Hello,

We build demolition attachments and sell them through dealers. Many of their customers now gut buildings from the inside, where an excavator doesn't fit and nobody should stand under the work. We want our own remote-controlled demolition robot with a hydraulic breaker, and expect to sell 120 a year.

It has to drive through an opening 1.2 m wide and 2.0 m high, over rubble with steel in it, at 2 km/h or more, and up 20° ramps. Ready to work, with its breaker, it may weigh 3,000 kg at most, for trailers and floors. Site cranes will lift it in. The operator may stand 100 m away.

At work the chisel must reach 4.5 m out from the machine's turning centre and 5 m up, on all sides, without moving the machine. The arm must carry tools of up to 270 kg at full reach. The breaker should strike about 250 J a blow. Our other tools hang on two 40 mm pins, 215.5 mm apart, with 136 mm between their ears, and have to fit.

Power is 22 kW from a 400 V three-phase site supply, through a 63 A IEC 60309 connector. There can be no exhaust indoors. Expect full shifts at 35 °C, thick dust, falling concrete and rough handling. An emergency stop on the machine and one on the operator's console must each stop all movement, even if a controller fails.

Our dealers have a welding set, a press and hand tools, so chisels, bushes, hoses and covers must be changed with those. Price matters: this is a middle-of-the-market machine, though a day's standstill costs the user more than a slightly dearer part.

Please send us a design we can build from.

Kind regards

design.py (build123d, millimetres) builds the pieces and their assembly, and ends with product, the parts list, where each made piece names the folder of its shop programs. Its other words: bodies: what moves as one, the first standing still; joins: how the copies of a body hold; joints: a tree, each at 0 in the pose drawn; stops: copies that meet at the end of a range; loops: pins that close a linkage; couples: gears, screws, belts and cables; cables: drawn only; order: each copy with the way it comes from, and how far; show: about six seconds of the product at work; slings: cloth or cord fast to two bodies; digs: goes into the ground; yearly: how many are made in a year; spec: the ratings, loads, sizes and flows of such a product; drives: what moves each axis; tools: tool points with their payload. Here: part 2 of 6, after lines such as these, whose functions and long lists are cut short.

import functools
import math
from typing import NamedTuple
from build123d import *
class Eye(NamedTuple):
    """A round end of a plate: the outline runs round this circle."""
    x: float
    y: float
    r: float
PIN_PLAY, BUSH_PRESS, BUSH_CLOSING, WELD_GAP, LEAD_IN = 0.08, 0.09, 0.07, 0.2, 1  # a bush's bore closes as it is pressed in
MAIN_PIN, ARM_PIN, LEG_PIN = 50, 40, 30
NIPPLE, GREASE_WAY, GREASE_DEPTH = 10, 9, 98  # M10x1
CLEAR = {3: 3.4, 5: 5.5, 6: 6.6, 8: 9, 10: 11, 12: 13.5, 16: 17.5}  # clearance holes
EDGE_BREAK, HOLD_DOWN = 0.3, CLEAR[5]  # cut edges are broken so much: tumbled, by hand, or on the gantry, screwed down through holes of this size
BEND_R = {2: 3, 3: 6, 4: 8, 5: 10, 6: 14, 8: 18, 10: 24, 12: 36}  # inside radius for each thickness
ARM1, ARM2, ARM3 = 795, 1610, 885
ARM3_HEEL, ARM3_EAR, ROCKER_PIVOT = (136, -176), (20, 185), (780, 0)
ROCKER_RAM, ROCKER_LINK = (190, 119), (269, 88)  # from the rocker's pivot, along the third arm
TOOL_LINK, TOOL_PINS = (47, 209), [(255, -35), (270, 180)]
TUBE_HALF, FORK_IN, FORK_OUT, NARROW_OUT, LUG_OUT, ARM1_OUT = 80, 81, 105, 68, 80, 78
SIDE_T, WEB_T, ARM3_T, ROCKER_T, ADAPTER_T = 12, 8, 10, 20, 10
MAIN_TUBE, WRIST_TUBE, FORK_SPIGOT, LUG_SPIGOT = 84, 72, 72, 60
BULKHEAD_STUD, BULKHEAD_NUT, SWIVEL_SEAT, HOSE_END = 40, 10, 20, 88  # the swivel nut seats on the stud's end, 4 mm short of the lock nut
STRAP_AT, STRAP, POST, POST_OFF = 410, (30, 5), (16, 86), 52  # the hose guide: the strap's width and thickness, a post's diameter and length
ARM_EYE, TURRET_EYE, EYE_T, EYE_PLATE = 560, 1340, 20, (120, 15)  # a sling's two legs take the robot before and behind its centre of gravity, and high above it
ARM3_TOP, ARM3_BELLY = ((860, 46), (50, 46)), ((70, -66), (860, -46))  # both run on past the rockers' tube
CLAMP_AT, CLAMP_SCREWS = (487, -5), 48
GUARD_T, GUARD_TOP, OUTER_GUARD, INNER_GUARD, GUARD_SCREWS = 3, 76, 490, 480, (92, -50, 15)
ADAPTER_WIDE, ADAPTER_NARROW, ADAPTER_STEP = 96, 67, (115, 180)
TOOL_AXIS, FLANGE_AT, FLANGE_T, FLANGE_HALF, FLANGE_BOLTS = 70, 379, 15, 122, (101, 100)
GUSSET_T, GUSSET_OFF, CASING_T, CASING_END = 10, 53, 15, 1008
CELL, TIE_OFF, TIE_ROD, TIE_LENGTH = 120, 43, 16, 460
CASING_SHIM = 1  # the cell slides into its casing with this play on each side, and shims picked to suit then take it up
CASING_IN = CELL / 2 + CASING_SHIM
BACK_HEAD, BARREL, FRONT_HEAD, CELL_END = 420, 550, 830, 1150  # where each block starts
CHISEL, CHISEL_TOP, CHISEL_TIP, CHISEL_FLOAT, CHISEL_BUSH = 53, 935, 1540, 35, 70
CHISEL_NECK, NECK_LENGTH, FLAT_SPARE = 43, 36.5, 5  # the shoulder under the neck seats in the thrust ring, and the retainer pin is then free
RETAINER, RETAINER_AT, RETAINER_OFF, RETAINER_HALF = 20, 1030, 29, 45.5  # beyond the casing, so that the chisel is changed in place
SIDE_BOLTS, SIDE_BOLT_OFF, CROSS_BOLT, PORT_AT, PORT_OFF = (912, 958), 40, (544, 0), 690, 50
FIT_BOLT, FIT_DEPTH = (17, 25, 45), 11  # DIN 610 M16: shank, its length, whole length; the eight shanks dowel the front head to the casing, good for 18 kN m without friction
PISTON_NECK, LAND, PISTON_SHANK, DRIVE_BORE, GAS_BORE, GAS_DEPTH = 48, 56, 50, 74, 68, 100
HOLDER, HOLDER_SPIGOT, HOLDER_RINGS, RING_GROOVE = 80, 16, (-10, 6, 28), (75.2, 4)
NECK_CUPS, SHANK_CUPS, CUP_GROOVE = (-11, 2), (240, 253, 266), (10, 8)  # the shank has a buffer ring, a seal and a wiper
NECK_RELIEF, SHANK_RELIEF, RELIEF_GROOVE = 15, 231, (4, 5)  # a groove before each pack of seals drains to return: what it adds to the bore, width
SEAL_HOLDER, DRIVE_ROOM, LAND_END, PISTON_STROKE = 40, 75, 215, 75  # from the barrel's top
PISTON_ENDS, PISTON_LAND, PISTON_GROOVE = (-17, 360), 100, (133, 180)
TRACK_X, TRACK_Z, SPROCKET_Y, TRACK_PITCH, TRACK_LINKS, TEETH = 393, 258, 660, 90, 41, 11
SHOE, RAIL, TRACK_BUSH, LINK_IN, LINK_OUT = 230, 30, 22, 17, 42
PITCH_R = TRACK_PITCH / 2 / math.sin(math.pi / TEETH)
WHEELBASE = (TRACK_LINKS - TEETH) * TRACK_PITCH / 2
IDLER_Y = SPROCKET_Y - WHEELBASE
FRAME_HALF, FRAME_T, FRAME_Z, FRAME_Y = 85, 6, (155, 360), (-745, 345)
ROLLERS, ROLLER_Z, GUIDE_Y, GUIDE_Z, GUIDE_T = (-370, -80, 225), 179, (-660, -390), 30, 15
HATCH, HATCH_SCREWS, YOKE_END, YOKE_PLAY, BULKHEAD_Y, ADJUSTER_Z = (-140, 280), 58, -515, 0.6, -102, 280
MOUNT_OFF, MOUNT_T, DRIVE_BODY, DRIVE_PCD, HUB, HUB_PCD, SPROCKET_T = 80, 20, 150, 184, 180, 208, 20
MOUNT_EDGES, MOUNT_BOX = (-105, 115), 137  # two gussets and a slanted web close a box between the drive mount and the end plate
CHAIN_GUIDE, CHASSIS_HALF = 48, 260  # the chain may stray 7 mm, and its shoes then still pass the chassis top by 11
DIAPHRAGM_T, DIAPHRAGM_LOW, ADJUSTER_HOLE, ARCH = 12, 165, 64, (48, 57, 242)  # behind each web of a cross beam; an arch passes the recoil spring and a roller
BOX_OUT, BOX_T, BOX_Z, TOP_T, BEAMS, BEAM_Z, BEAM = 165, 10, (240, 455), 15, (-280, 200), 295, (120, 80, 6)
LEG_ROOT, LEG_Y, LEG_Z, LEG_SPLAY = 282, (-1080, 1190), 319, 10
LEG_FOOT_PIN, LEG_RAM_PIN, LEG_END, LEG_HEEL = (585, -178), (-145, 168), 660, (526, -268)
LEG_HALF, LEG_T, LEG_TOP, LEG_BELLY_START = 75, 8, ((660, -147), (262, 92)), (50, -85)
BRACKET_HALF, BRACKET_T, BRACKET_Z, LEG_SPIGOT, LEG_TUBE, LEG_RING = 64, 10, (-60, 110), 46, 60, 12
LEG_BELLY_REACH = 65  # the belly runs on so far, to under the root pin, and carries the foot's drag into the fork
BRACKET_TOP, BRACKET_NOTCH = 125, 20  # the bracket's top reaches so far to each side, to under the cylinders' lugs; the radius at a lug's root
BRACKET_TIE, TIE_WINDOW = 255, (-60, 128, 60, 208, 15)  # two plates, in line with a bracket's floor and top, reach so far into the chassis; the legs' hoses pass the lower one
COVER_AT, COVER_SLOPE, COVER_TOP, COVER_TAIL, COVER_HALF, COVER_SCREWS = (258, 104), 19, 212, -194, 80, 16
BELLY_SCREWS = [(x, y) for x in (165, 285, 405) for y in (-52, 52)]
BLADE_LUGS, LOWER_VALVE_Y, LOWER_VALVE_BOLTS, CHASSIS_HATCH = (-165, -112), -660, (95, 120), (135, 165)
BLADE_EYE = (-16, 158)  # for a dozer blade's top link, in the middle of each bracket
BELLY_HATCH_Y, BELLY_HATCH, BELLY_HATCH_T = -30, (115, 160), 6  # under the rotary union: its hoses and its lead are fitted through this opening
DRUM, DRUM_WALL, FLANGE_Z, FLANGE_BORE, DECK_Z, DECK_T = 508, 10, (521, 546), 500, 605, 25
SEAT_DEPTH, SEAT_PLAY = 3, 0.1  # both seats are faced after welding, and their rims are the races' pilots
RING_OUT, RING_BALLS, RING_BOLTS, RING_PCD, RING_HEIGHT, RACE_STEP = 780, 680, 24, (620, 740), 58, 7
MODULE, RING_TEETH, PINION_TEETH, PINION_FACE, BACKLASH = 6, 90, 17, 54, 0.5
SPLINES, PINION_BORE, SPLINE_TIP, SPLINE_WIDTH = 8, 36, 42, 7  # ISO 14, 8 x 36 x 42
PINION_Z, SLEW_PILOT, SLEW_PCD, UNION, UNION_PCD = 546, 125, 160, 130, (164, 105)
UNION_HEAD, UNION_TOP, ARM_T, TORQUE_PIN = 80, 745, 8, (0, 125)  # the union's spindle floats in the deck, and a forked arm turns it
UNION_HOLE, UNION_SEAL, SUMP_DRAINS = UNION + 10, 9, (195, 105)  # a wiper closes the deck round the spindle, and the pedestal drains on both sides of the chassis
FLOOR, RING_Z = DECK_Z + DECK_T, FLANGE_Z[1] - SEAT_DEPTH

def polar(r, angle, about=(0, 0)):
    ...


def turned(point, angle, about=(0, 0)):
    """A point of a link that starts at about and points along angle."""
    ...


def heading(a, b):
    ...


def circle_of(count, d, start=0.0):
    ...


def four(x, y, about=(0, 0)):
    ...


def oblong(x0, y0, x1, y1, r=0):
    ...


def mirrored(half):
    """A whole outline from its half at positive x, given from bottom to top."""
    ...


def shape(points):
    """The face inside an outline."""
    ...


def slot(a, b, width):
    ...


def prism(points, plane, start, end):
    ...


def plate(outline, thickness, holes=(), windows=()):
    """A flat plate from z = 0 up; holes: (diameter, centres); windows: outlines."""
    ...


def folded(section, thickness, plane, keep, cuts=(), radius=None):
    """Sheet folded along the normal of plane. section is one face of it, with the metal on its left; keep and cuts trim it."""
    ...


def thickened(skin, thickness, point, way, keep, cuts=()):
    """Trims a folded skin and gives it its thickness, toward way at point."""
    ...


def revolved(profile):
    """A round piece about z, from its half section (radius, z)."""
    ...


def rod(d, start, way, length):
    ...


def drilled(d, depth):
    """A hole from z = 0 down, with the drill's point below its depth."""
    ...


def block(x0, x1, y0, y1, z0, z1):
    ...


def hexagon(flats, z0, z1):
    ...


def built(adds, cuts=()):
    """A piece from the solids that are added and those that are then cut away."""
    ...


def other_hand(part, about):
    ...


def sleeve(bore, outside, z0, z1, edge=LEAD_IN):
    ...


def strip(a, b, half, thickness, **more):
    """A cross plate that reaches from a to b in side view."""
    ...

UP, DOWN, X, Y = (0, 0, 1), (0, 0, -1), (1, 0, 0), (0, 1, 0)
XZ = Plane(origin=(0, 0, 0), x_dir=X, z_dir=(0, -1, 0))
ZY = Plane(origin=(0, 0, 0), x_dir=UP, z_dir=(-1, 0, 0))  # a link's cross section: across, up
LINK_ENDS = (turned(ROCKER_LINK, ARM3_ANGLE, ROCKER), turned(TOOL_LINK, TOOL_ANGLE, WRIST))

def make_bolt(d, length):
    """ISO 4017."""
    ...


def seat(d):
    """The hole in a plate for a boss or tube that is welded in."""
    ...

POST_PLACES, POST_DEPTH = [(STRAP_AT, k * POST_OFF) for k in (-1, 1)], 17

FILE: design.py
def make_hose_strap():
    return plate(oblong(-STRAP[0] / 2, -POST_OFF - 14, STRAP[0] / 2, POST_OFF + 14, 5), STRAP[1], [(CLEAR[8], [(0, v) for _, v in POST_PLACES])])


def make_lifting_eye():
    """For the 19 mm pin of a 3.25 t shackle."""
    return plate([(-48, 0), (48, 0), Eye(0, 30, 29)], EYE_T, [(22, [(0, 30)])])


def make_quick_coupling():
    """Flat-face pair, 1/2 inch, on a bulkhead stud M27x2, with the crimped end of the breaker hose."""
    body = revolved([(0, -BULKHEAD_STUD), (13.5, -BULKHEAD_STUD), (13.5, 0), (17, 0), (17, 50), (22, 52), (22, 100), (17, 102), (17, 150), (12, 152), (12, 180), (16, 180), (16, 230), (0, 230)])
    return built([body, hexagon(40, 0, 16), hexagon(38, 112, 134), hexagon(30, 156, 176)])


def make_hose_end():
    return built([hexagon(36, 0, 24), revolved([(0, 24), (12, 24), (12, 36), (17, 36), (17, HOSE_END), (0, HOSE_END)])], [rod(27, (0, 0, 0), UP, SWIVEL_SEAT)])


def make_bulkhead_nut():
    return built([hexagon(36, 0, BULKHEAD_NUT)], [rod(27, (0, 0, 0), UP, BULKHEAD_NUT)])


# ---------------------------------------------------------------- third arm, guards and tilt linkage

CLAMP_HOLES = [(CLAMP_AT[0], CLAMP_AT[1] + k * CLAMP_SCREWS / 2) for k in (-1, 1)]


def make_third_arm_side():
    outline = [Eye(ARM3, 0, 52), (160, 52, 130), Eye(*ARM3_EAR, 45), Eye(0, 0, 62), (38, -100, 100), Eye(*ARM3_HEEL, 54), (285, -72, 170)]
    return plate(outline, ARM3_T, [(seat(MAIN_TUBE), [(0, 0)]), (seat(WRIST_TUBE), [ROCKER_PIVOT, (ARM3, 0)]), (seat(LUG_SPIGOT), [ARM3_EAR, ARM3_HEEL]), (8, CLAMP_HOLES)])


def make_third_arm_top():
    return strip(*ARM3_TOP, NARROW_OUT - ARM3_T, WEB_T)


def make_third_arm_belly():
    return strip(*ARM3_BELLY, NARROW_OUT - ARM3_T, WEB_T)


def make_hose_clamp():
    """DIN 3015 clamp on its foot plate."""
    return built([block(-18, 18, -45, 45, 0, 5), block(-15, 15, -36, 36, 5, 42), block(-16, 16, -38, 38, 42, 46)],
                 [rod(27, (-20, 0, 23), X, 40), *(rod(CLEAR[8], (0, k * CLAMP_SCREWS / 2, 0), UP, 46) for k in (-1, 1))])


def guard(inset, outline, bore, eye_at, screws_at):
    half, top = LUG_OUT - inset, GUARD_TOP - inset
    section = [(half, -60), (half, top - 20 + inset / 2), (half - 20 + inset / 2, top), (20 - half - inset / 2, top), (-half, top - 20 + inset / 2), (-half, -60)]
    return folded(section, GUARD_T, ZY, prism(outline, Plane.XY, -100, 100),
                  [rod(bore, (eye_at, 0, -100), UP, 200), *(rod(CLEAR[8], (screws_at, 60, z), Y, 30) for z in (-GUARD_SCREWS[2], GUARD_SCREWS[2]))])


def make_outer_guard():
    return guard(0, [(-44, 0), (OUTER_GUARD, 0, 5), (OUTER_GUARD, 90), (62, 90), (62, 46), (-44, 46, 42)], LUG_SPIGOT + 1, 0, GUARD_SCREWS[0])


def make_inner_guard():
    return guard(GUARD_T + 1, [Eye(0, 0, 40), (-34, 44), (-34, 90), (-INNER_GUARD, 90), (-INNER_GUARD, 8, 5), (-90, 8, 40)], LUG_SPIGOT + 1, 0, GUARD_SCREWS[1])


def make_rocker():
    """Deep enough for the tilt cylinder at stall: at most 190 MPa on the inner edge at 190 bar."""
    outline = [Eye(0, 0, 46), (88, 78, 90), (205, 60, 30), Eye(*ROCKER_LINK, 44), Eye(*ROCKER_RAM, 46), (52, 150, 170)]
    return plate(outline, ROCKER_T, [(seat(LUG_SPIGOT), [(0, 0), ROCKER_RAM, ROCKER_LINK])])


LINK_WIDTH, LINK_DEPTH = 90, 46


def make_link_web():
    length = math.dist(*LINK_ENDS)
    return plate(oblong(0, -LINK_DEPTH / 2, length, LINK_DEPTH / 2), LINK_WIDTH, [(WRIST_TUBE, [(0, 0), (length, 0)])])


# ---------------------------------------------------------------- adapter

ADAPTER_WEB = 88


def adapter_inside():
    return [(-100, ADAPTER_WIDE - ADAPTER_T), (ADAPTER_STEP[0], ADAPTER_WIDE - ADAPTER_T), (ADAPTER_STEP[1], ADAPTER_NARROW - ADAPTER_T), (400, ADAPTER_NARROW - ADAPTER_T)]


def make_adapter_right_side():
    outline = [Eye(0, 0, 44), (70, -53, 60), (205, -66, 40), Eye(*TOOL_PINS[0], 43), Eye(*TOOL_PINS[1], 43), (215, 236, 60), Eye(*TOOL_LINK, 42), (32, 105, 150)]
    cuts = [*(rod(seat(LUG_SPIGOT - 4), (*at, 0), UP, 200) for at in ((0, 0), TOOL_LINK)), *(rod(seat(LUG_SPIGOT), (*at, 0), UP, 200) for at in TOOL_PINS)]
    return folded(adapter_inside(), ADAPTER_T, XZ, prism(outline, Plane.XY, 0, 200), cuts)


def make_adapter_left_side():
    return other_hand(make_adapter_right_side(), Plane.XY)


def make_adapter_web():
    return strip((0, 228), (0, -45), ADAPTER_WIDE - ADAPTER_T, 12)


def make_adapter_cover():
    wide, narrow, start = ADAPTER_WIDE - ADAPTER_T, ADAPTER_NARROW - ADAPTER_T, ADAPTER_WEB + 12
    edge = [(0, wide), (ADAPTER_STEP[0] - start, wide, BEND_R[ADAPTER_T]), (ADAPTER_STEP[1] - start, narrow, BEND_R[ADAPTER_T] + ADAPTER_T), (120, narrow)]
    return plate([*((p[0], -p[1], *p[2:]) for p in edge), *reversed(edge)], WEB_T)


# ---------------------------------------------------------------- breaker bracket and casing

FLANGE_HOLES = [(x * FLANGE_BOLTS[0], y * FLANGE_BOLTS[1]) for x in (-1, 1) for y in (-1, 0, 1)]
CASING_HOLES = [(u, TOOL_AXIS + k * SIDE_BOLT_OFF) for u in SIDE_BOLTS for k in (-1, 1)]
CASING_BACK = ((FLANGE_AT + FLANGE_T, TOOL_AXIS + 84), (960, TOOL_AXIS + 84))
CASING_BELLY = ((CASING_END - 20, TOOL_AXIS - 78), (802, TOOL_AXIS - 78))


def bracket_ear(bore):
    foot = FLANGE_AT - FLANGE_T
    outline = [Eye(*TOOL_PINS[0], 40), (325, -42, 60), (foot, -42), (foot, 182), (330, 182, 40), Eye(*TOOL_PINS[1], 40), (250, 72, 180)]
    return plate(outline, SIDE_T, [(bore, TOOL_PINS)])


def make_bracket_ear():
    return bracket_ear(ARM_PIN)


def make_breaker_flange():
    return plate(oblong(-FLANGE_HALF, -FLANGE_HALF, FLANGE_HALF, FLANGE_HALF, 12), FLANGE_T, [(CLEAR[16], FLANGE_HOLES), (50, [(0, 0)])])


def gusset(length, out):
    return plate([(0, 0), (length, 0), (length, 4), (6, out), (0, out)], GUSSET_T)


def make_bracket_gusset():
    return gusset(85, 36)


def make_casing_gusset():
    return gusset(105, 41)


def casing_plate():
    top = FLANGE_AT + FLANGE_T
    outline = [(top, TOOL_AXIS - 110), (780, TOOL_AXIS - 122, 200), (CASING_END, TOOL_AXIS - 98, 25), (CASING_END, TOOL_AXIS + 94, 25), (top, TOOL_AXIS + 98)]
    window = slot((PORT_AT - 47, -18), (PORT_AT + 47, -18), 30)
    return plate(outline, CASING_T, [(CLEAR[16], [CROSS_BOLT])], [window])


def make_casing_side():
    return built([casing_plate()], [rod(FIT_BOLT[0], (*at, 0), UP, CASING_T) for at in CASING_HOLES])


def make_casing_bolt():
    d, shank, length = FIT_BOLT
    return built([make_bolt(16, length), revolved([(0, -shank), (8, -shank), (d / 2, 1 - shank), (d / 2, 0), (0, 0)])])


def make_casing_back():
    return strip(*CASING_BACK, CASING_IN, WEB_T, windows=[slot((110, 0), (160, 0), 36), slot((470, 0), (500, 0), 24)])


def make_casing_belly():
    return strip(*CASING_BELLY, CASING_IN, WEB_T)


SHIM_HOLES = (SIDE_BOLTS[1] - SIDE_BOLTS[0]) / 2, SIDE_BOLT_OFF
SHIM_PLACES = [(sum(SIDE_BOLTS) / 2, TOOL_AXIS), (CROSS_BOLT[0] - SHIM_HOLES[0], CROSS_BOLT[1] + SHIM_HOLES[1])]  # on the four side bolts, and on the cross bolt


def make_casing_shim():
    return plate(oblong(-48, -56, 48, 56, 5), CASING_SHIM, [(CLEAR[16], four(*SHIM_HOLES))])


# ---------------------------------------------------------------- breaker: z along the blow, the hoses toward -y

TIES = four(TIE_OFF, TIE_OFF)
TIE_DEPTH, TIE_THREAD, SIDE_DEPTH, CHISEL_POINT = 36, 32, 37, 65
THRUST_RING, CHISEL_BUSHES, BUSH_PIN, CHISEL_NIPPLE = 85, ((112, 172), (220, 320)), (37, 270), 178  # from the front head's top
CELL_DOWEL, CELL_DOWELS, CHISEL_PLAY = (8, 20), [(-45, 0), (45, 0)], 0.4  # the dowels hold barrel and front head in line
SPRING_PIN, SPRING_PIN_X = (8, 50), 50
GAS_PORT, GAS_PORT_AT, SMALL_WAY, OIL_PORT = (12, 1.25, 17), 90, 5, (20, 1.5, 16)  # ISO 6149 threads
# Supply stands in the recess, and lifts the piston by the 500 mm2 under its land once the chisel has pushed it up 10 mm.
# In the blow the oil from under the land passes round to its top, so the hose gives only the difference: 10 cm3, 95 L/min at the last instant, and no accumulator is needed.
# In the last 10 mm of the blow the land's groove joins pilot and vent, and the valve falls back to return. Without a chisel the piston parks past the recess.
# Close lands of 19 and 16 mm throttle what leaks along neck and shank to about 1 L/min each; the relief grooves lead it through the valve's face to return, so the seals hold return pressure only.
OIL_RECESS, PISTON_PLAY, HOLDER_PLAY = (70, 190, 208), 0.08, 0.04  # the barrel's two ground bores guide the piston; the seal holder doesn't
OIL_WAYS = {"drive": (20, 60), "vent": (6, 132), "pilot": (6, 163), "supply": (16, 199),
            "neck relief": (4, NECK_RELIEF + RELIEF_GROOVE[1] / 2), "shank relief": (4, SHANK_RELIEF + RELIEF_GROOVE[1] / 2)}  # diameter, from the barrel's top
CONTROL, CONTROL_T, CONTROL_DEPTH = (50, 8, 243), 30, 21
CONTROL_SCREWS = [(x, z) for x in (-25, 25) for z in (52, 210)]
PORTS = [PORT_AT - BARREL + k * PORT_OFF for k in (-1, 1)]  # return, supply


def groove(d, root, z, width):
    return [(d / 2, z), (root / 2, z), (root / 2, z + width), (d / 2, z + width)]


def square_block(length):
    return prism(oblong(-CELL / 2, -CELL / 2, CELL / 2, CELL / 2), Plane.XY, 0, length)


def top_port(d, depth, z):
    """A tapped port in the face away from the hoses, with a way on to the bore."""
    return [rod(d, (0, CELL / 2, z), (0, -1, 0), depth), rod(SMALL_WAY, (0, 0, z), Y, CELL / 2)]


def make_back_head():
    length = BARREL - BACK_HEAD
    chamber = revolved([(0, length - GAS_DEPTH), (GAS_BORE / 2, length - GAS_DEPTH), (GAS_BORE / 2, length - HOLDER_SPIGOT), (HOLDER / 2, length - HOLDER_SPIGOT),
                        (HOLDER / 2, length - 1), (HOLDER / 2 + 1, length), (0, length)])
    return built([square_block(length)], [chamber, *top_port(GAS_PORT[0], GAS_PORT[2], GAS_PORT_AT), *(rod(CLEAR[TIE_ROD], (*at, 0), UP, length) for at in TIES)])


def make_breaker_barrel():
    length, (recess, start, end), r = FRONT_HEAD - BARREL, OIL_RECESS, PISTON_SHANK / 2
    bore = revolved([(0, 0), (HOLDER / 2 + 1, 0), (HOLDER / 2, 1), (HOLDER / 2, SEAL_HOLDER), (DRIVE_BORE / 2, SEAL_HOLDER), (DRIVE_BORE / 2, DRIVE_ROOM), (LAND / 2, DRIVE_ROOM),
                     *groove(LAND, recess, start, end - start), (LAND / 2, LAND_END), (r, LAND_END), *groove(PISTON_SHANK, PISTON_SHANK + RELIEF_GROOVE[0], SHANK_RELIEF, RELIEF_GROOVE[1]),
                     *(p for z in SHANK_CUPS for p in groove(PISTON_SHANK, PISTON_SHANK + CUP_GROOVE[0], z, CUP_GROOVE[1])), (r, length - 1), (r + 1, length), (0, length)])
    ways = [rod(d, (0, -CELL / 2, z), Y, CELL / 2) for d, z in OIL_WAYS.values()]
    screws = [rod(10, (x, -CELL / 2, z), Y, CONTROL_DEPTH) for x, z in CONTROL_SCREWS]
    dowels = [Pos(*at, length) * drilled(CELL_DOWEL[0] + 0.1, CELL_DOWEL[1] / 2 + 2) for at in CELL_DOWELS]
    return built([square_block(length)], [bore, *ways, *screws, *dowels, *(rod(CLEAR[TIE_ROD], (*at, 0), UP, length) for at in TIES)])


def make_control_valve():
    """Lies on the barrel's six oil ways with the O-rings of its face; the hoses screw into its back."""
    (half, start, end), back = CONTROL, -CELL / 2 - CONTROL_T
    return built([block(-half, half, back, -CELL / 2, start, end)],
                 [*(rod(CLEAR[10], (x, back, z), Y, CONTROL_T) for x, z in CONTROL_SCREWS), *(rod(OIL_PORT[0], (0, back, z), Y, OIL_PORT[2]) for z in PORTS)])


def make_front_head():
    length, step, at = CELL_END - FRONT_HEAD, THRUST_RING, RETAINER_AT - FRONT_HEAD
    bore = revolved([(0, 0), (LAND / 2, 0), (LAND / 2, step), (CHISEL_BUSH / 2, step), (CHISEL_BUSH / 2, length - 1), (CHISEL_BUSH / 2 + 1, length), (0, length)])
    sides = [facing_side(k, CELL / 2, v - TOOL_AXIS, u - FRONT_HEAD) * cut for cut in (rod(16, (0, 0, 0), DOWN, SIDE_DEPTH), drilled(FIT_BOLT[0], FIT_DEPTH)) for u, v in CASING_HOLES for k in (-1, 1)]
    cross = [rod(RETAINER, (-CELL / 2, RETAINER_OFF, at), X, CELL), rod(SPRING_PIN[0], (-CELL / 2, *BUSH_PIN), X, CELL), *(rod(SPRING_PIN[0], (k * SPRING_PIN_X, -CELL / 2, at), Y, CELL) for k in (-1, 1))]
    dowels = [Pos(*at) * Rot(180, 0, 0) * drilled(CELL_DOWEL[0] - 0.02, CELL_DOWEL[1] / 2 + 1) for at in CELL_DOWELS]
    return built([square_block(length)], [bore, *cross, *sides, *dowels, *top_port(NIPPLE, 10, CHISEL_NIPPLE), *(rod(TIE_ROD, (*at, 0), UP, TIE_DEPTH) for at in TIES)])


def make_tie_rod():
    r = TIE_ROD / 2
    return revolved([(0, 0), (r - 1.5, 0), (r, 1.5), (r, TIE_LENGTH - 1.5), (r - 1.5, TIE_LENGTH), (0, TIE_LENGTH)])


def make_breaker_piston():
    (top, end), play, (a, b) = PISTON_ENDS, PISTON_PLAY / 2, PISTON_GROOVE
    neck, land, shank = PISTON_NECK / 2 - play, LAND / 2 - play, PISTON_SHANK / 2 - play
    return revolved([(0, top), (neck - 1.5, top), (neck, top + 4), (neck, LAND_END - PISTON_LAND), (land, LAND_END - PISTON_LAND), *groove(2 * land, PISTON_SHANK, a, b - a), (land, LAND_END),
                     (shank, LAND_END), (shank, end - 4), (shank - 1.5, end), (0, end)])


def make_seal_holder():
    """Two cross holes join its relief groove to a groove outside, which lies between two O-rings and over the barrel's way."""
    r, R, top, end, (more, width), (way, at) = (PISTON_NECK + HOLDER_PLAY) / 2, (HOLDER - 0.05) / 2, -HOLDER_SPIGOT, SEAL_HOLDER, RELIEF_GROOVE, OIL_WAYS["neck relief"]
    grooves = [*(groove(HOLDER, RING_GROOVE[0], z, RING_GROOVE[1]) for z in HOLDER_RINGS), *(groove(PISTON_NECK, PISTON_NECK + CUP_GROOVE[0], z, CUP_GROOVE[1]) for z in NECK_CUPS),
               groove(HOLDER, HOLDER - more, NECK_RELIEF, width), groove(PISTON_NECK, PISTON_NECK + more, NECK_RELIEF, width)]
    return built([sleeve(2 * r, 2 * R, top, end)], [*(revolved(section) for section in grooves), rod(way, (-R, 0, at), X, 2 * R)])


def make_holder_ring():
    with BuildPart() as ring:
        Torus(39, 1.5)
    return ring.part


def make_cup_seal(d):
    """A U-cup with its lips toward z, drawn as they spring into rod and groove."""
    r, R, height, lip = d / 2, (d + CUP_GROOVE[0]) / 2, CUP_GROOVE[1] - 1, 0.45
    mid = (r + R) / 2
    return revolved([(r + 0.4, 0), (R - 0.4, 0), (R - 0.3, 0.5 * height), (R + lip, 0.85 * height), (R - 0.6, height), (mid + 1.2, height), (mid, 0.55 * height), (mid - 1.2, height), (r + 0.6, height),
                     (r - lip, 0.85 * height), (r + 0.3, 0.5 * height)])


def make_thrust_ring():
    """Its cone takes the feed and the rebound from the chisel's shoulder; the upper bush keeps it against the head's step."""
    r, R, mouth, length = (CHISEL_NECK + 1) / 2, (CHISEL_BUSH - 0.1) / 2, (CHISEL + 1) / 2, CHISEL_BUSHES[0][0] - THRUST_RING
    return revolved([(r + 1, 0), (R - 1, 0), (R, 1), (R, length - 1), (R - 1, length), (mouth, length), (r, length - mouth + r), (r, 1)])


def chisel_bush(span):
    return sleeve(CHISEL + CHISEL_PLAY, CHISEL_BUSH + BUSH_PRESS, 0, span[1] - span[0])


def make_upper_chisel_bush():
    return chisel_bush(CHISEL_BUSHES[0])


BUSH_GROOVE = (2 * BUSH_PIN[0] - SPRING_PIN[0] - 0.4, BUSH_PIN[1] - CHISEL_BUSHES[1][0] - SPRING_PIN[0] / 2, SPRING_PIN[0])  # for the pin that keeps the lower bush


def make_lower_chisel_bush():
    return built([chisel_bush(CHISEL_BUSHES[1])], [revolved(groove(CHISEL_BUSH + 2, *BUSH_GROOVE))])


def make_spring_pin():
    """ISO 8752, as it sits in its hole."""
    r, length = SPRING_PIN[0] / 2, SPRING_PIN[1]
    tube = revolved([(r - 1.5, -length), (r - 0.75, -length), (r, 1.8 - length), (r, -1.8), (r - 0.75, 0), (r - 1.5, 0)])
    return built([tube], [block(-0.5, 0.5, -r, 0, -length, 0)])


CHISEL_FLAT = (RETAINER_AT - CHISEL_TOP - RETAINER / 2, RETAINER_AT - CHISEL_TOP + CHISEL_FLOAT + FLAT_SPARE + RETAINER / 2)


def make_chisel():
    length, r, neck = CHISEL_TIP - CHISEL_TOP, CHISEL / 2, CHISEL_NECK / 2
    with BuildPart() as chisel:
        add(revolved([(0, 0), (neck - 2, 0), (neck, 2), (neck, NECK_LENGTH), (r, NECK_LENGTH + r - neck), (r, length - CHISEL_POINT), (3, length), (0, length)]))
        ends = [(z, RETAINER_OFF) for z in (CHISEL_FLAT[0] + RETAINER / 2, CHISEL_FLAT[1] - RETAINER / 2)]
        add(prism(slot(*ends, RETAINER), ZY, -r, r), mode=Mode.SUBTRACT)
    return chisel.part


def make_retainer_pin():
    r, half = (RETAINER - 0.3) / 2, RETAINER_HALF
    return revolved([(0, -half), (r - 1.5, -half), (r, 1.5 - half), (r, half - 1.5), (r - 1.5, half), (0, half)])


def make_gas_valve():
    return built([rod(12, (0, 0, 0), DOWN, 12), hexagon(19, 0, 8), rod(12, (0, 0, 8), UP, 8)])


def make_port_fitting():
    """Stud M20x1.5 with the crimped end of a DN12 hose."""
    return built([rod(20, (0, 0, 0), DOWN, 12), hexagon(27, 0, 10), rod(18, (0, 0, 10), UP, 6), hexagon(27, 16, 32), rod(28, (0, 0, 32), UP, 38)])


# ---------------------------------------------------------------- chassis

SPLAY = math.tan(math.radians(LEG_SPLAY))
LEG_PLACES = [Pos(LEG_ROOT, 0) * Rot(0, 0, -LEG_SPLAY) * Rot(90, 0, 0), Pos(-LEG_ROOT, 0) * Rot(0, 0, 180 + LEG_SPLAY) * Rot(90, 0, 0)]  # on a bracket


def bracket_y(x, across):
    """How far behind the root pins a face of the V-shaped bracket lies; across counts from its middle, toward the chassis."""
    return (LEG_ROOT - abs(x)) * SPLAY + across / math.cos(math.radians(LEG_SPLAY))


def make_chassis_side():
    reach = bracket_y(BOX_OUT - BOX_T, BRACKET_HALF)
    front, rear, (low, high) = LEG_Y[0] + reach, LEG_Y[1] - reach, BOX_Z
    floor, top = (LEG_Z + z for z in BRACKET_Z)
    outline = [(front, floor), (front + 60, low), (rear - 60, low), (rear, floor), (rear, top), (rear - 50, top, 15), (rear - 90, high), (front + 90, high), (front + 50, top, 15), (front, top)]
    w, h = (BEAM[0] + WELD_GAP) / 2, (BEAM[1] + WELD_GAP) / 2
    return plate(outline, BOX_T, [(70, [(SPROCKET_Y - 150, 370)])], [oblong(y - w, BEAM_Z - h, y + w, BEAM_Z + h, 12) for y in BEAMS])


BELLY_HATCH_BOLTS = [(i * (BELLY_HATCH[0] + 17), BELLY_HATCH_Y + j * (BELLY_HATCH[1] + 17)) for i in (-1, 0, 1) for j in (-1, 0, 1) if i or j]


def belly_plan(more, r):
    x, y = (size + more for size in BELLY_HATCH)
    return oblong(-x, BELLY_HATCH_Y - y, x, BELLY_HATCH_Y + y, r)


def make_chassis_floor():
    holes = [(10, four(*LOWER_VALVE_BOLTS, (0, LOWER_VALVE_Y)) + BELLY_HATCH_BOLTS), (40, [(0, 800)])]
    return plate(oblong(-BOX_OUT - 10, LEG_Y[0] + 150, BOX_OUT + 10, LEG_Y[1] - 150, 10), BOX_T, holes, [belly_plan(0, 40)])


def make_belly_hatch():
    """Its hole drains the chassis, and shows a leak."""
    return plate(belly_plan(35, 18), BELLY_HATCH_T, [(CLEAR[10], BELLY_HATCH_BOLTS), (12, [(0, BELLY_HATCH_Y)])])


def make_chassis_top():
    outline = mirrored([(BOX_OUT + 12, LEG_Y[0] + 190, 15), (CHASSIS_HALF, -780, 60), (CHASSIS_HALF, 420, 60), (BOX_OUT + 12, 540, 60), (BOX_OUT + 12, LEG_Y[1] - 190, 15)])
    holes = [(UNION + 2, [(0, 0)]), (12, circle_of(4, UNION_PCD[0], 45)), (8, four(*CHASSIS_HATCH, (0, LOWER_VALVE_Y))), (20, four(*SUMP_DRAINS))]
    return plate(outline, TOP_T, holes, [oblong(-118, LOWER_VALVE_Y - 160, 118, LOWER_VALVE_Y + 160, 15)])


def make_chassis_hatch():
    return plate(oblong(-150, -180, 150, 180, 15), 3, [(CLEAR[8], four(*CHASSIS_HATCH))])


def make_cross_beam():
    w, h, t = BEAM[0] / 2, BEAM[1] / 2, BEAM[2]
    return plate(oblong(-w, -h, w, h, 2 * t), 2 * (TRACK_X - FRAME_HALF), windows=[oblong(t - w, t - h, w - t, h - t, t)])


def make_pedestal_drum():
    return plate(DRUM, FLANGE_Z[0] - BOX_Z[1] - TOP_T, [(DRUM - 2 * DRUM_WALL, [(0, 0)])])


FLANGE_SEAT, DECK_SEAT = (FLANGE_BORE / 2, RING_BALLS / 2 - 1 + SEAT_PLAY), (RING_BALLS / 2 - 5, RING_OUT / 2 + SEAT_PLAY)  # radii
FLANGE_DRAINS = circle_of(6, RING_OUT - 50)  # they drain the rim, and hold the flange while its seat is faced


def flange_plate():
    return plate(RING_OUT - 20, FLANGE_Z[1] - FLANGE_Z[0], [(FLANGE_BORE, [(0, 0)]), (CLEAR[8], FLANGE_DRAINS), (16, circle_of(RING_BOLTS, RING_PCD[0], 180 / RING_BOLTS))])


def make_pedestal_flange():
    return built([flange_plate()], [rod(2 * FLANGE_SEAT[1], (0, 0, RING_Z - FLANGE_Z[0]), UP, SEAT_DEPTH)])


def make_pedestal_gusset():
    height = FLANGE_Z[0] - BOX_Z[1] - TOP_T
    return plate([(0, 0), (10, 0), (32, 22), (110, height - 8), (110, height), (0, height)], GUSSET_T)

def bracket_plate(across):
    """One of the two V-shaped plates that carry a pair of legs; across is its face toward the robot's end."""
    outline = [Eye(0, 0, 48), Eye(*LEG_RAM_PIN, 40), (LEG_RAM_PIN[0] - 40, BRACKET_Z[1], BRACKET_NOTCH), (-340, BRACKET_Z[1]), (-340, BRACKET_Z[0]), (-90, BRACKET_Z[0], 100)]
    half = LEG_PLACES[0] * prism(outline, Plane.XY, -90, 90) & block(0, 400, -200, 200, -100, 300)
    cuts = [place * rod(seat(d), (*at, -90), UP, 180) for place in LEG_PLACES for d, at in ((LEG_TUBE, (0, 0)), (LEG_SPIGOT, LEG_RAM_PIN))]
    return folded([(x, bracket_y(x, across)) for x in (-400, 0, 400)], BRACKET_T, Plane.XY, half + half.mirror(Plane.YZ), cuts)


def make_outer_bracket_plate():
    return bracket_plate(-BRACKET_HALF)


def make_inner_bracket_plate():
    return bracket_plate(BRACKET_HALF - BRACKET_T)


def bracket_web(half, windows=()):
    inside = BRACKET_HALF - BRACKET_T
    near = [(x, bracket_y(x, -inside), (BEND_R[BRACKET_T] + BRACKET_T) * (x == 0)) for x in (-half, 0, half)]
    far = [(x, bracket_y(x, inside), BEND_R[BRACKET_T] * (x == 0)) for x in (half, 0, -half)]
    return plate([*near, *far], BRACKET_T, windows=windows)


def make_bracket_floor():
    return bracket_web(200)


def make_bracket_top():
    return bracket_web(BRACKET_TOP)


TIE_HOLD_DOWNS = four(110, 45, (0, 180))


def make_bracket_tie():
    half = BOX_OUT - BOX_T
    notch = [(x, bracket_y(x, BRACKET_HALF), (BEND_R[BRACKET_T] + BRACKET_T) * (x == 0)) for x in (-half, 0, half)]
    return plate([*notch, (half, BRACKET_TIE), (-half, BRACKET_TIE)], BRACKET_T, [(HOLD_DOWN, TIE_HOLD_DOWNS)], [oblong(*TIE_WINDOW)])


def make_blade_lug():
    return plate([(0, -10), Eye(48, 40, 30), (0, 90)], SIDE_T, [(24, [(48, 40)])])


def make_blade_eye():
    return plate([(-4, BRACKET_Z[1]), (90, BRACKET_Z[1]), Eye(*BLADE_EYE, 30)], SIDE_T, [(24, [BLADE_EYE])])


# ---------------------------------------------------------------- track frames: x from the track's middle

TRACK_SECTION = Plane(origin=(0, 0, 0), x_dir=X, z_dir=(0, -1, 0))
GUIDES = [TRACK_Z - GUIDE_Z - GUIDE_T, TRACK_Z + GUIDE_Z]
HATCH_HOLES = [(HATCH[0] + k * HATCH_SCREWS, HATCH[1]) for k in (-1, 1)]


def make_left_frame_half():
    """One wall and half of the top of a track frame."""
    (low, high), (front, rear), half = FRAME_Z, FRAME_Y, FRAME_HALF
    through = [(CLEAR[12], (y, ROLLER_Z)) for y in ROLLERS] + [(70, HATCH)] + [(6, at) for at in HATCH_HOLES]
    cuts = [rod(d, (-100, *at), X, 200) for d, at in through]
    cuts += [block(-100, 100, GUIDE_Y[0] - WELD_GAP, GUIDE_Y[1] + WELD_GAP, z - WELD_GAP / 2, z + GUIDE_T + WELD_GAP / 2) for z in GUIDES]
    cuts.append(prism(oblong(-44, front - 50, 44, IDLER_Y + 140, 15), Plane.XY, high - 20, high + 20))
    return folded([(half, low), (half, high), (0, high)], FRAME_T, TRACK_SECTION, block(-100, 100, front, rear, 0, 500), cuts)


def make_right_frame_half():
    return other_hand(make_left_frame_half(), Plane.YZ)


def make_guide_rail():
    return plate(oblong(0, GUIDE_Y[0], 36, GUIDE_Y[1], 3), GUIDE_T)


def make_track_bulkhead():
    half, top = FRAME_HALF - FRAME_T, FRAME_Z[1] - FRAME_T
    return plate([(-half, 246), (half, 246), (half, top, BEND_R[FRAME_T] + 1), (-half, top, BEND_R[FRAME_T] + 1)], SIDE_T, [(CLEAR[16], [(0, ADJUSTER_Z)])])


BEAM_WEBS = [y + k * (BEAM[0] - BEAM[2]) / 2 for y in BEAMS for k in (-1, 1)]


def frame_inside(*gap):
    """The outline of a plate that ties both walls and the top of a track frame together."""
    half, top, corner = FRAME_HALF - FRAME_T, FRAME_Z[1] - FRAME_T, BEND_R[FRAME_T] + 1
    return [(-half, DIAPHRAGM_LOW), *gap, (half, DIAPHRAGM_LOW), (half, top, corner), (-half, top, corner)]


def make_track_diaphragm():
    return plate(frame_inside(), DIAPHRAGM_T, [(ADJUSTER_HOLE, [(0, ADJUSTER_Z)])])


def make_track_arch():
    spring, roller, step = ARCH
    return plate(frame_inside(*reversed(mirrored([(roller, DIAPHRAGM_LOW), (roller, step, 20), (spring, step + 20, 20), (spring, ADJUSTER_Z + spring, spring - 1)]))), DIAPHRAGM_T)


def make_track_end_plate():
    return plate(oblong(-FRAME_HALF - 8, FRAME_Z[0] - 8, FRAME_HALF + 8, FRAME_Z[1] + 20, 8), SIDE_T)


def make_drive_mount():
    front = FRAME_Y[1] + SIDE_T - SPROCKET_Y
    return plate([(front, MOUNT_EDGES[0]), Eye(0, 0, 125), (front, MOUNT_EDGES[1])], MOUNT_T, [(DRIVE_BODY + 0.5, [(0, 0)]), (CLEAR[12], circle_of(8, DRIVE_PCD, 22.5))])


def make_mount_gusset():
    """x runs outward along the end plate, y back along the drive mount; the hole drains the box."""
    return plate([(0, 0), (MOUNT_BOX + 13, 0), (MOUNT_BOX + 13, 6), (25, MOUNT_BOX - 2, 40), (8, 235), (0, 235)], GUSSET_T, [(16, [(30, 30)])])


def make_mount_web():
    return strip((MOUNT_BOX, 0), (0, MOUNT_BOX), (MOUNT_EDGES[1] - MOUNT_EDGES[0]) / 2 - GUSSET_T, WEB_T)


def make_chain_guide():
    return plate([(0, 0), (150, 0), (62, 52, 10), (40, 52, 10)], WEB_T)


SLIDE_TOP = TRACK_Z + PITCH_R - RAIL - 0.5 - FRAME_Z[1]


def make_slide_shoe():
    return folded([(92, 4), (60, SLIDE_TOP), (-60, SLIDE_TOP), (-92, 4)], 5, Plane.YZ, block(-70, 70, -200, 200, -50, 50))


def make_track_hatch():
    return plate(140, 4, [(CLEAR[6], [(-HATCH_SCREWS, 0), (HATCH_SCREWS, 0)])])


def make_sprocket():
    with BuildPart() as wheel:
        with BuildSketch():
            Circle(PITCH_R + 11)
            gap = [Eye(PITCH_R, 0, TRACK_BUSH / 2 + 0.3), (PITCH_R + 30, -40), (PITCH_R + 30, 40)]
            for k in range(TEETH):
                add(shape(gap).rotate(Axis.Z, 90 + 360 * k / TEETH), mode=Mode.SUBTRACT)
            Circle(HUB / 2 + 0.2, mode=Mode.SUBTRACT)
            with Locations(*circle_of(8, HUB_PCD, 22.5)):
                Circle(CLEAR[12] / 2, mode=Mode.SUBTRACT)
        extrude(amount=SPROCKET_T)
    return wheel.part


def chain_pin(k):
    """Where pin k lies, from the sprocket's axis: over the top, round the idler, back below and round the sprocket."""
    straight, half = WHEELBASE / TRACK_PITCH, TRACK_LINKS / 2
    k %= TRACK_LINKS
    s = k % half
    point = (-s * TRACK_PITCH, PITCH_R) if s <= straight else polar(PITCH_R, 90 + (s - straight) * 360 / TEETH, (-WHEELBASE, 0))
    return point if k < half else (-WHEELBASE - point[0], -point[1])


def make_track():
    """A closed steel chain with its grouser shoes, in side view about the sprocket's axis."""
    pins = [chain_pin(k) for k in range(TRACK_LINKS)]
    links = [Pos(*a) * Rot(0, 0, heading(a, b)) for a, b in zip(pins, pins[1:] + pins[:1])]
    spots = lambda points: [tuple((place * Pos(*p)).position)[:2] for place in links for p in points]
    shoe = [(3, -22), (3, -28), (12, -28), (15, -44), (22, -44), (25, -28), (58, -28), (61, -38), (67, -38), (70, -28), (87, -28), (87, -22)]
    with BuildPart() as track:
        with BuildSketch(Plane.XY.offset(LINK_IN), Plane.XY.offset(-LINK_OUT)):
            add(shape(spots([(0, -16), (16, -22), (74, -22)])))
            add(shape(spots([(0, 16), (16, RAIL), (74, RAIL)])), mode=Mode.SUBTRACT)
        extrude(amount=LINK_OUT - LINK_IN)
        add([*(place * prism(shoe, Plane.XY, -SHOE / 2, SHOE / 2) for place in links), *(rod(TRACK_BUSH, (*at, -LINK_OUT - 3), UP, 2 * LINK_OUT + 6) for at in pins)])
    return track.part


def make_travel_motor():
    """The fixed part of a planetary travel drive; z = 0 is the track's middle, +z outward."""
    face = MOUNT_T - MOUNT_OFF
    body = revolved([(0, -205), (60, -205), (DRIVE_BODY / 2, -180), (DRIVE_BODY / 2, face), (105, face), (105, face + 17), (50, face + 17), (50, 30), (0, 30)])
    return built([body], [rod(12, (*at, face), UP, 17) for at in circle_of(8, DRIVE_PCD, 22.5)])


def make_travel_hub():
    face, back = -SPROCKET_T / 2, MOUNT_T - MOUNT_OFF + 17.5
    hub = revolved([(50.05, back), (100, back), (100, face - 20), (118, face - 20), (118, face), (HUB / 2, face), (HUB / 2, 84), (HUB / 2 - 4, 88), (82, 88), (82, 94), (0, 94), (0, 30.5), (50.05, 30.5)])
    return built([hub, *(Pos(*at) * hexagon(17, 94, 98) for at in circle_of(2, 90, 50))], [rod(12, (*at, face), DOWN, 20) for at in circle_of(8, HUB_PCD, 22.5)])


def make_roller_shaft():
    half = FRAME_HALF - FRAME_T
    shaft = revolved([(0, -half), (22, -half), (22, -53), (15, -53), (15, 53), (22, 53), (22, half), (0, half)])
    return built([shaft], [rod(12, (0, 0, k * half), (0, 0, -k), 24) for k in (-1, 1)])


def make_roller_shell():
    tread = ROLLER_Z - (TRACK_Z - PITCH_R + RAIL) - 0.05
    half = [(15.05, 52.5), (34, 52.5), (36, 49.5), (46, 49.5), (48, 52.5), (62, 52.5), (62, 48), (tread, 46)]
    return revolved([*((r, -z) for r, z in half), *reversed(half)])


def make_idler_wheel():
    tread = PITCH_R * math.cos(math.pi / TEETH) - RAIL - 0.03
    half = [(20.05, 44.5), (42, 44.5), (50, 12), (105, 12), (112, 41), (tread, 41), (tread, 15), (tread + 13, 12)]
    return revolved([*((r, -z) for r, z in half), *reversed(half)])


def make_idler_yoke():
    """Axle, slide blocks and cross head; x runs back from the axle."""
    length, out, half = YOKE_END - IDLER_Y, FRAME_HALF - FRAME_T - YOKE_PLAY, GUIDE_Z - YOKE_PLAY
    return built([rod(40, (0, 0, -50), UP, 100), block(-38, length, -half, half, 45, out), block(-38, length, -half, half, -out, -45), block(length - 24, length, -25, 62, -50, 50)],
                 [rod(20, (length, ADJUSTER_Z - TRACK_Z, 0), (-1, 0, 0), 24)])


def make_track_adjuster():
    """Grease cylinder and caged recoil spring; its preload is more than twice the chain's pull of 11.3 kN."""
    length = BULKHEAD_Y - YOKE_END
    coils = [p for z in range(16, 236, 28) for p in ((26, z), (44, z + 4), (44, z + 18), (26, z + 22))]
    body = revolved([(0, -20), (10, -20), (10, 0), (44, 0), (44, 12), (26, 12), *coils, (26, 240), (44, 240), (44, 252), (28, 252), (28, length), (0, length)])
    return built([body], [rod(16, (0, 0, length), DOWN, 28)])


def valve_bank(sections, bolts):
    """A sectional valve on its foot, the sections along y."""
    length, x, y = 48 * sections, *bolts
    slices = [block(-60, 60, v + 1, v + 47, 12, 125) for v in range(-length // 2, length // 2, 48)]
    pilots = [rod(36, (0, v + 24, 125), UP, 45) for v in range(-length // 2, length // 2, 48)]
    return built([block(-x - 15, x + 15, -y - 15, y + 15, 0, 12), block(-55, 55, -length / 2, length / 2, 12, 120), *slices, *pilots], [rod(CLEAR[10], (*at, 0), UP, 12) for at in four(x, y)])


def make_chassis_valve():
    return valve_bank(6, LOWER_VALVE_BOLTS)


# ---------------------------------------------------------------- outriggers: x outward from the root pin, y up

FOOT_T = 8
LEG_SOLE = FOOT_T - LEG_Z
LEG_BACK = Pos(*LEG_TOP[1]) * Rot(0, 0, heading(*reversed(LEG_TOP)))
LEG_BELLY = Pos(*LEG_BELLY_START) * Rot(0, 0, heading(LEG_BELLY_START, LEG_HEEL)) * Rot(90, 0, 0)  # z points out of the belly
LEG_BELLY_ROOT = polar(-LEG_BELLY_REACH, heading(LEG_BELLY_START, LEG_HEEL), LEG_BELLY_START)
LEG_COVER = Pos(*COVER_AT) * Rot(0, 0, -COVER_SLOPE)
RIDGE, FOOT_RIDGE, RIDGE_HALF, EAVE = 48, 25, 39, (LEG_HALF - 1.5, 3.8)
PITCHED = (RIDGE - EAVE[1]) / (EAVE[0] - RIDGE_HALF)


def make_leg_side():
    outline = [Eye(0, 0, 60), LEG_BELLY_ROOT, (*LEG_HEEL, BEND_R[6]), (LEG_HEEL[0], LEG_SOLE), (LEG_END, LEG_SOLE), *LEG_TOP]
    return plate(outline, LEG_T, [(seat(LEG_SPIGOT), [(0, 0), LEG_FOOT_PIN])])


def make_leg_back():
    """Its two bends run apart: the ridge is high over the cylinder's barrel, and falls toward the foot."""
    ridge = lambda x: RIDGE - (RIDGE - FOOT_RIDGE) * x / math.dist(*LEG_TOP)
    gable = [(z, EAVE[1] + (EAVE[0] - abs(z)) * PITCHED) for z in (90, 0, -90)]
    with BuildPart() as form:
        add(prism(gable, ZY, -650, 50))
        add(prism([(-100, -50), (700, -50), (700, ridge(700)), (-100, ridge(-100))], Plane.XY, -100, 100), mode=Mode.INTERSECT)
        fillet([e for e in form.edges() if e.length > 600 and e.center().Y > 0], BEND_R[6] + 6)
    keep = block(0, 600, EAVE[1], 60, -90, 90) & LEG_BACK.inverse() * block(0, LEG_END, -400, 400, -100, 100)
    return thickened(form.part, 6, Vector(0, RIDGE, 0), Vector(0, -1, 0), keep)


def make_leg_belly():
    half = LEG_HALF - LEG_T
    cuts = [LEG_BELLY * rod(6, (*at, -10), UP, 20) for at in BELLY_SCREWS] + [LEG_BELLY * prism(oblong(180, -34, 390, 34, 15), Plane.XY, -10, 10)]
    return folded([LEG_BELLY_ROOT, LEG_HEEL, (LEG_HEEL[0], LEG_SOLE)], 6, Plane.XY, block(-100, 700, -400, 0, -half, half), cuts)


def make_leg_belly_cover():
    return plate(oblong(145, -66, 425, 66, 8), 3, [(CLEAR[6], BELLY_SCREWS)])


def make_leg_end():
    shoulder = LEG_TOP[0][1]
    outline = mirrored([(LEG_HALF - 1, LEG_SOLE), (LEG_HALF - 1, shoulder + 4), (RIDGE_HALF + (RIDGE - FOOT_RIDGE) / PITCHED, shoulder + FOOT_RIDGE + 4)])
    return plate(outline, LEG_T, windows=[slot((0, shoulder - 70), (0, shoulder - 14), 26)])


def make_leg_foot():
    """Toe and heel are turned up."""
    outline = mirrored([(70, -100), (118, -86), (118, 86), (70, 100)])
    return folded([(-130, 30), (-80, 0), (80, 0), (130, 30)], FOOT_T, XZ, prism(outline, Plane.XY, -10, 60))


def make_leg_cover():
    section = [(COVER_HALF, -75), (COVER_HALF, 0), (RIDGE_HALF + 3, RIDGE), (-RIDGE_HALF - 3, RIDGE), (-COVER_HALF, 0), (-COVER_HALF, -75)]
    keep = prism([(-600, -54), (-88, -72, 10), (12, -14), (12, 60), (-600, 60)], Plane.XY, -90, 90) & LEG_COVER.inverse() * block(COVER_TAIL, 400, 0, COVER_TOP, -100, 100)
    return folded(section, GUARD_T, ZY, keep)


def make_leg_cover_lid():
    shoulder = COVER_AT[0] - (COVER_TOP - COVER_AT[1]) / math.tan(math.radians(COVER_SLOPE))
    ridge = shoulder + RIDGE / math.sin(math.radians(COVER_SLOPE))
    edge = [(COVER_TAIL, COVER_HALF, 5), (shoulder, COVER_HALF, 20), (ridge, RIDGE_HALF + 3, 5)]
    return plate([*((x, -y, r) for x, y, r in edge), *reversed(edge)], GUARD_T, [(CLEAR[8], [(LEG_RAM_PIN[0] + k * COVER_SCREWS, 0) for k in (-1, 1)])])


# ---------------------------------------------------------------- slew ring and drive

def gear(teeth, root, tip, thicker):
    """Involute teeth of 20 degrees, the first along x; thicker is added to each tooth on the pitch circle."""
    pitch, involute = MODULE * teeth / 2, lambda a: math.tan(a) - a
    base = pitch * math.cos(math.radians(20))
    half = lambda r: math.degrees((math.pi * MODULE / 2 + thicker) / 2 / pitch + involute(math.radians(20)) - involute(math.acos(min(base / r, 1))))
    start, blend = max(base, root), MODULE / 2 * (root < base)  # below the base circle the flank is radial, and blends into the root
    radii, edges, step = [start + (tip - start) * k for k in (0, 0.15, 0.4, 0.7, 1)], [], 360 / teeth
    foot = half(start) + math.degrees(math.asin(blend / (root + blend)))
    for k in range(teeth):
        mid = k * step
        for side in (-1, 1):
            flank = [polar(r, mid + side * half(r)) for r in radii]
            edges.append(Edge.make_spline([Vector(p) for p in flank]))
            if blend:
                knee, centre = polar(math.sqrt(root * (root + 2 * blend)), mid + side * half(start)), polar(root + blend, mid + side * foot)
                edges += [Edge.make_line(flank[0], knee), Edge.make_three_point_arc(knee, polar(blend, mid + side * 45 + 180, centre), polar(root, mid + side * foot))]
        edges.append(Edge.make_three_point_arc(*(polar(tip, mid + side * half(tip)) for side in (-1, 0, 1))))
        edges.append(Edge.make_three_point_arc(*(polar(root, mid + angle) for angle in (foot, step / 2, step - foot))))
    face = Face(Wire(edges))
    return face if face.normal_at().Z > 0 else -face


def make_slew_inner_race():
    pitch, r, mid = MODULE * RING_TEETH / 2, RING_BALLS / 2, (RING_HEIGHT + RACE_STEP) / 2
    with BuildPart() as race:
        add(revolved([(200, 0), (r - 1, 0), (r - 1, mid - 10), (r + 9, mid), (r - 1, mid + 10), (r - 1, RING_HEIGHT), (200, RING_HEIGHT)]))
        extrude(gear(RING_TEETH, pitch - 0.8 * MODULE, pitch + 1.25 * MODULE, 0.2), amount=RING_HEIGHT, dir=UP, mode=Mode.SUBTRACT)
        with Locations(*((*at, RING_HEIGHT) for at in circle_of(RING_BOLTS, RING_PCD[0], 180 / RING_BOLTS))):
            CounterBoreHole(CLEAR[16] / 2, 13, 17, RING_HEIGHT)
    return race.part


def make_slew_outer_race():
    r, mid, top = RING_BALLS / 2, (RING_HEIGHT + RACE_STEP) / 2, RING_HEIGHT + RACE_STEP
    race = revolved([(r - 0.9, RACE_STEP), (RING_OUT / 2 - 2, RACE_STEP), (RING_OUT / 2, RACE_STEP + 2), (RING_OUT / 2, top), (r - 0.9, top), (r - 0.9, mid + 10), (r + 9.1, mid), (r - 0.9, mid - 10)])
    return built([race], [rod(NIPPLE, (*polar(RING_OUT / 2, RING_NIPPLE), mid), (*polar(-1, RING_NIPPLE), 0), 9), *(rod(16, (*at, top), DOWN, 36) for at in circle_of(RING_BOLTS, RING_PCD[1], 180 / RING_BOLTS))])


RING_NIPPLE = -45


def make_socket_screw(d, length):
    """ISO 4762."""
    head, key = {10: (16, 8), 12: (18, 10), 16: (24, 14)}[d]
    return built([rod(head, (0, 0, 0), UP, d), rod(d, (0, 0, 0), DOWN, length)], [hexagon(key, 0.45 * d, d)])


def spline_outline(count, tip, width):
    """Straight-sided teeth that meet inside the shaft."""
    root = width / 2 / math.tan(math.pi / count)
    return [turned(p, 360 * k / count) for k in range(count) for p in ((root, -width / 2), (tip / 2, -width / 2), (tip / 2, width / 2))]


def splined(count, root, tip, width, start, end):
    return [rod(root, (0, 0, start), UP, end - start), prism(spline_outline(count, tip, width), Plane.XY, start, end)]


def make_slew_pinion():
    pitch = MODULE * PINION_TEETH / 2
    with BuildPart() as pinion:
        extrude(gear(PINION_TEETH, pitch - 1.25 * MODULE, pitch + MODULE, -BACKLASH), amount=PINION_FACE, dir=UP)
        add(splined(SPLINES, PINION_BORE, SPLINE_TIP, SPLINE_WIDTH, 0, PINION_FACE), mode=Mode.SUBTRACT)
    return pinion.part


def make_pinion_washer():
    return plate(56, 6, [(CLEAR[12], [(0, 0)])])


def make_slew_motor():
    """Orbital motor with brake and bearing housing, its flange on z = 0."""
    body = revolved([(25.05, -18), (SLEW_PILOT / 2 - 0.1, -18), (SLEW_PILOT / 2 - 0.1, 0), (64, 0), (64, 150), (55, 155), (55, 300), (0, 300), (0, 100), (30.05, 100), (30.05, 60), (25.05, 60)])
    return built([body, plate(oblong(-72, -72, 72, 72, 14), 16, [(100, [(0, 0)])]), block(-35, 35, 45, 85, 225, 295)], [rod(CLEAR[12], (*at, 0), UP, 16) for at in circle_of(4, SLEW_PCD, 45)])


def make_slew_shaft():
    end, shoulder = PINION_Z - FLOOR + 1, PINION_Z + PINION_FACE - FLOOR
    shaft = revolved([(0, shoulder), (25, shoulder), (25, 60.1), (30, 60.1), (30, 99.9), (0, 99.9)])
    return built([shaft, *splined(SPLINES, PINION_BORE - 0.04, SPLINE_TIP - 0.8, SPLINE_WIDTH - 0.04, end, shoulder)], [rod(12, (0, 0, end), UP, 30)])


def make_union_body():
    """The rotary union's housing, its flange on z = 0."""
    body = revolved([(0, -130), (UNION / 2, -130), (UNION / 2, 0), (98, 0), (98, 15), (UNION / 2, 15), (UNION / 2, 115), (40.05, 115), (40.05, -90), (45, -90), (45, -110), (0, -110)])
    return built([body], [rod(CLEAR[12], (*at, 0), UP, 15) for at in circle_of(4, UNION_PCD[0], 45)])


UNION_SEAT, UNION_HOLES = FLOOR + 4 - BOX_Z[1] - TOP_T, circle_of(4, UNION_PCD[1], 45)


def make_union_spindle():
    """Its head has the four oil ports in its side, and the slip ring's plug."""
    top, head = UNION_TOP - BOX_Z[1] - TOP_T, UNION_HEAD / 2
    spindle = revolved([(0, -109.9), (44.9, -109.9), (44.9, -90.1), (40, -90.1), (40, UNION_SEAT - 24), (UNION / 2, UNION_SEAT - 24), (UNION / 2, UNION_SEAT), (head, UNION_SEAT), (head, top), (0, top)])
    return built([spindle], [rod(10, (*at, UNION_SEAT), DOWN, 18) for at in UNION_HOLES])
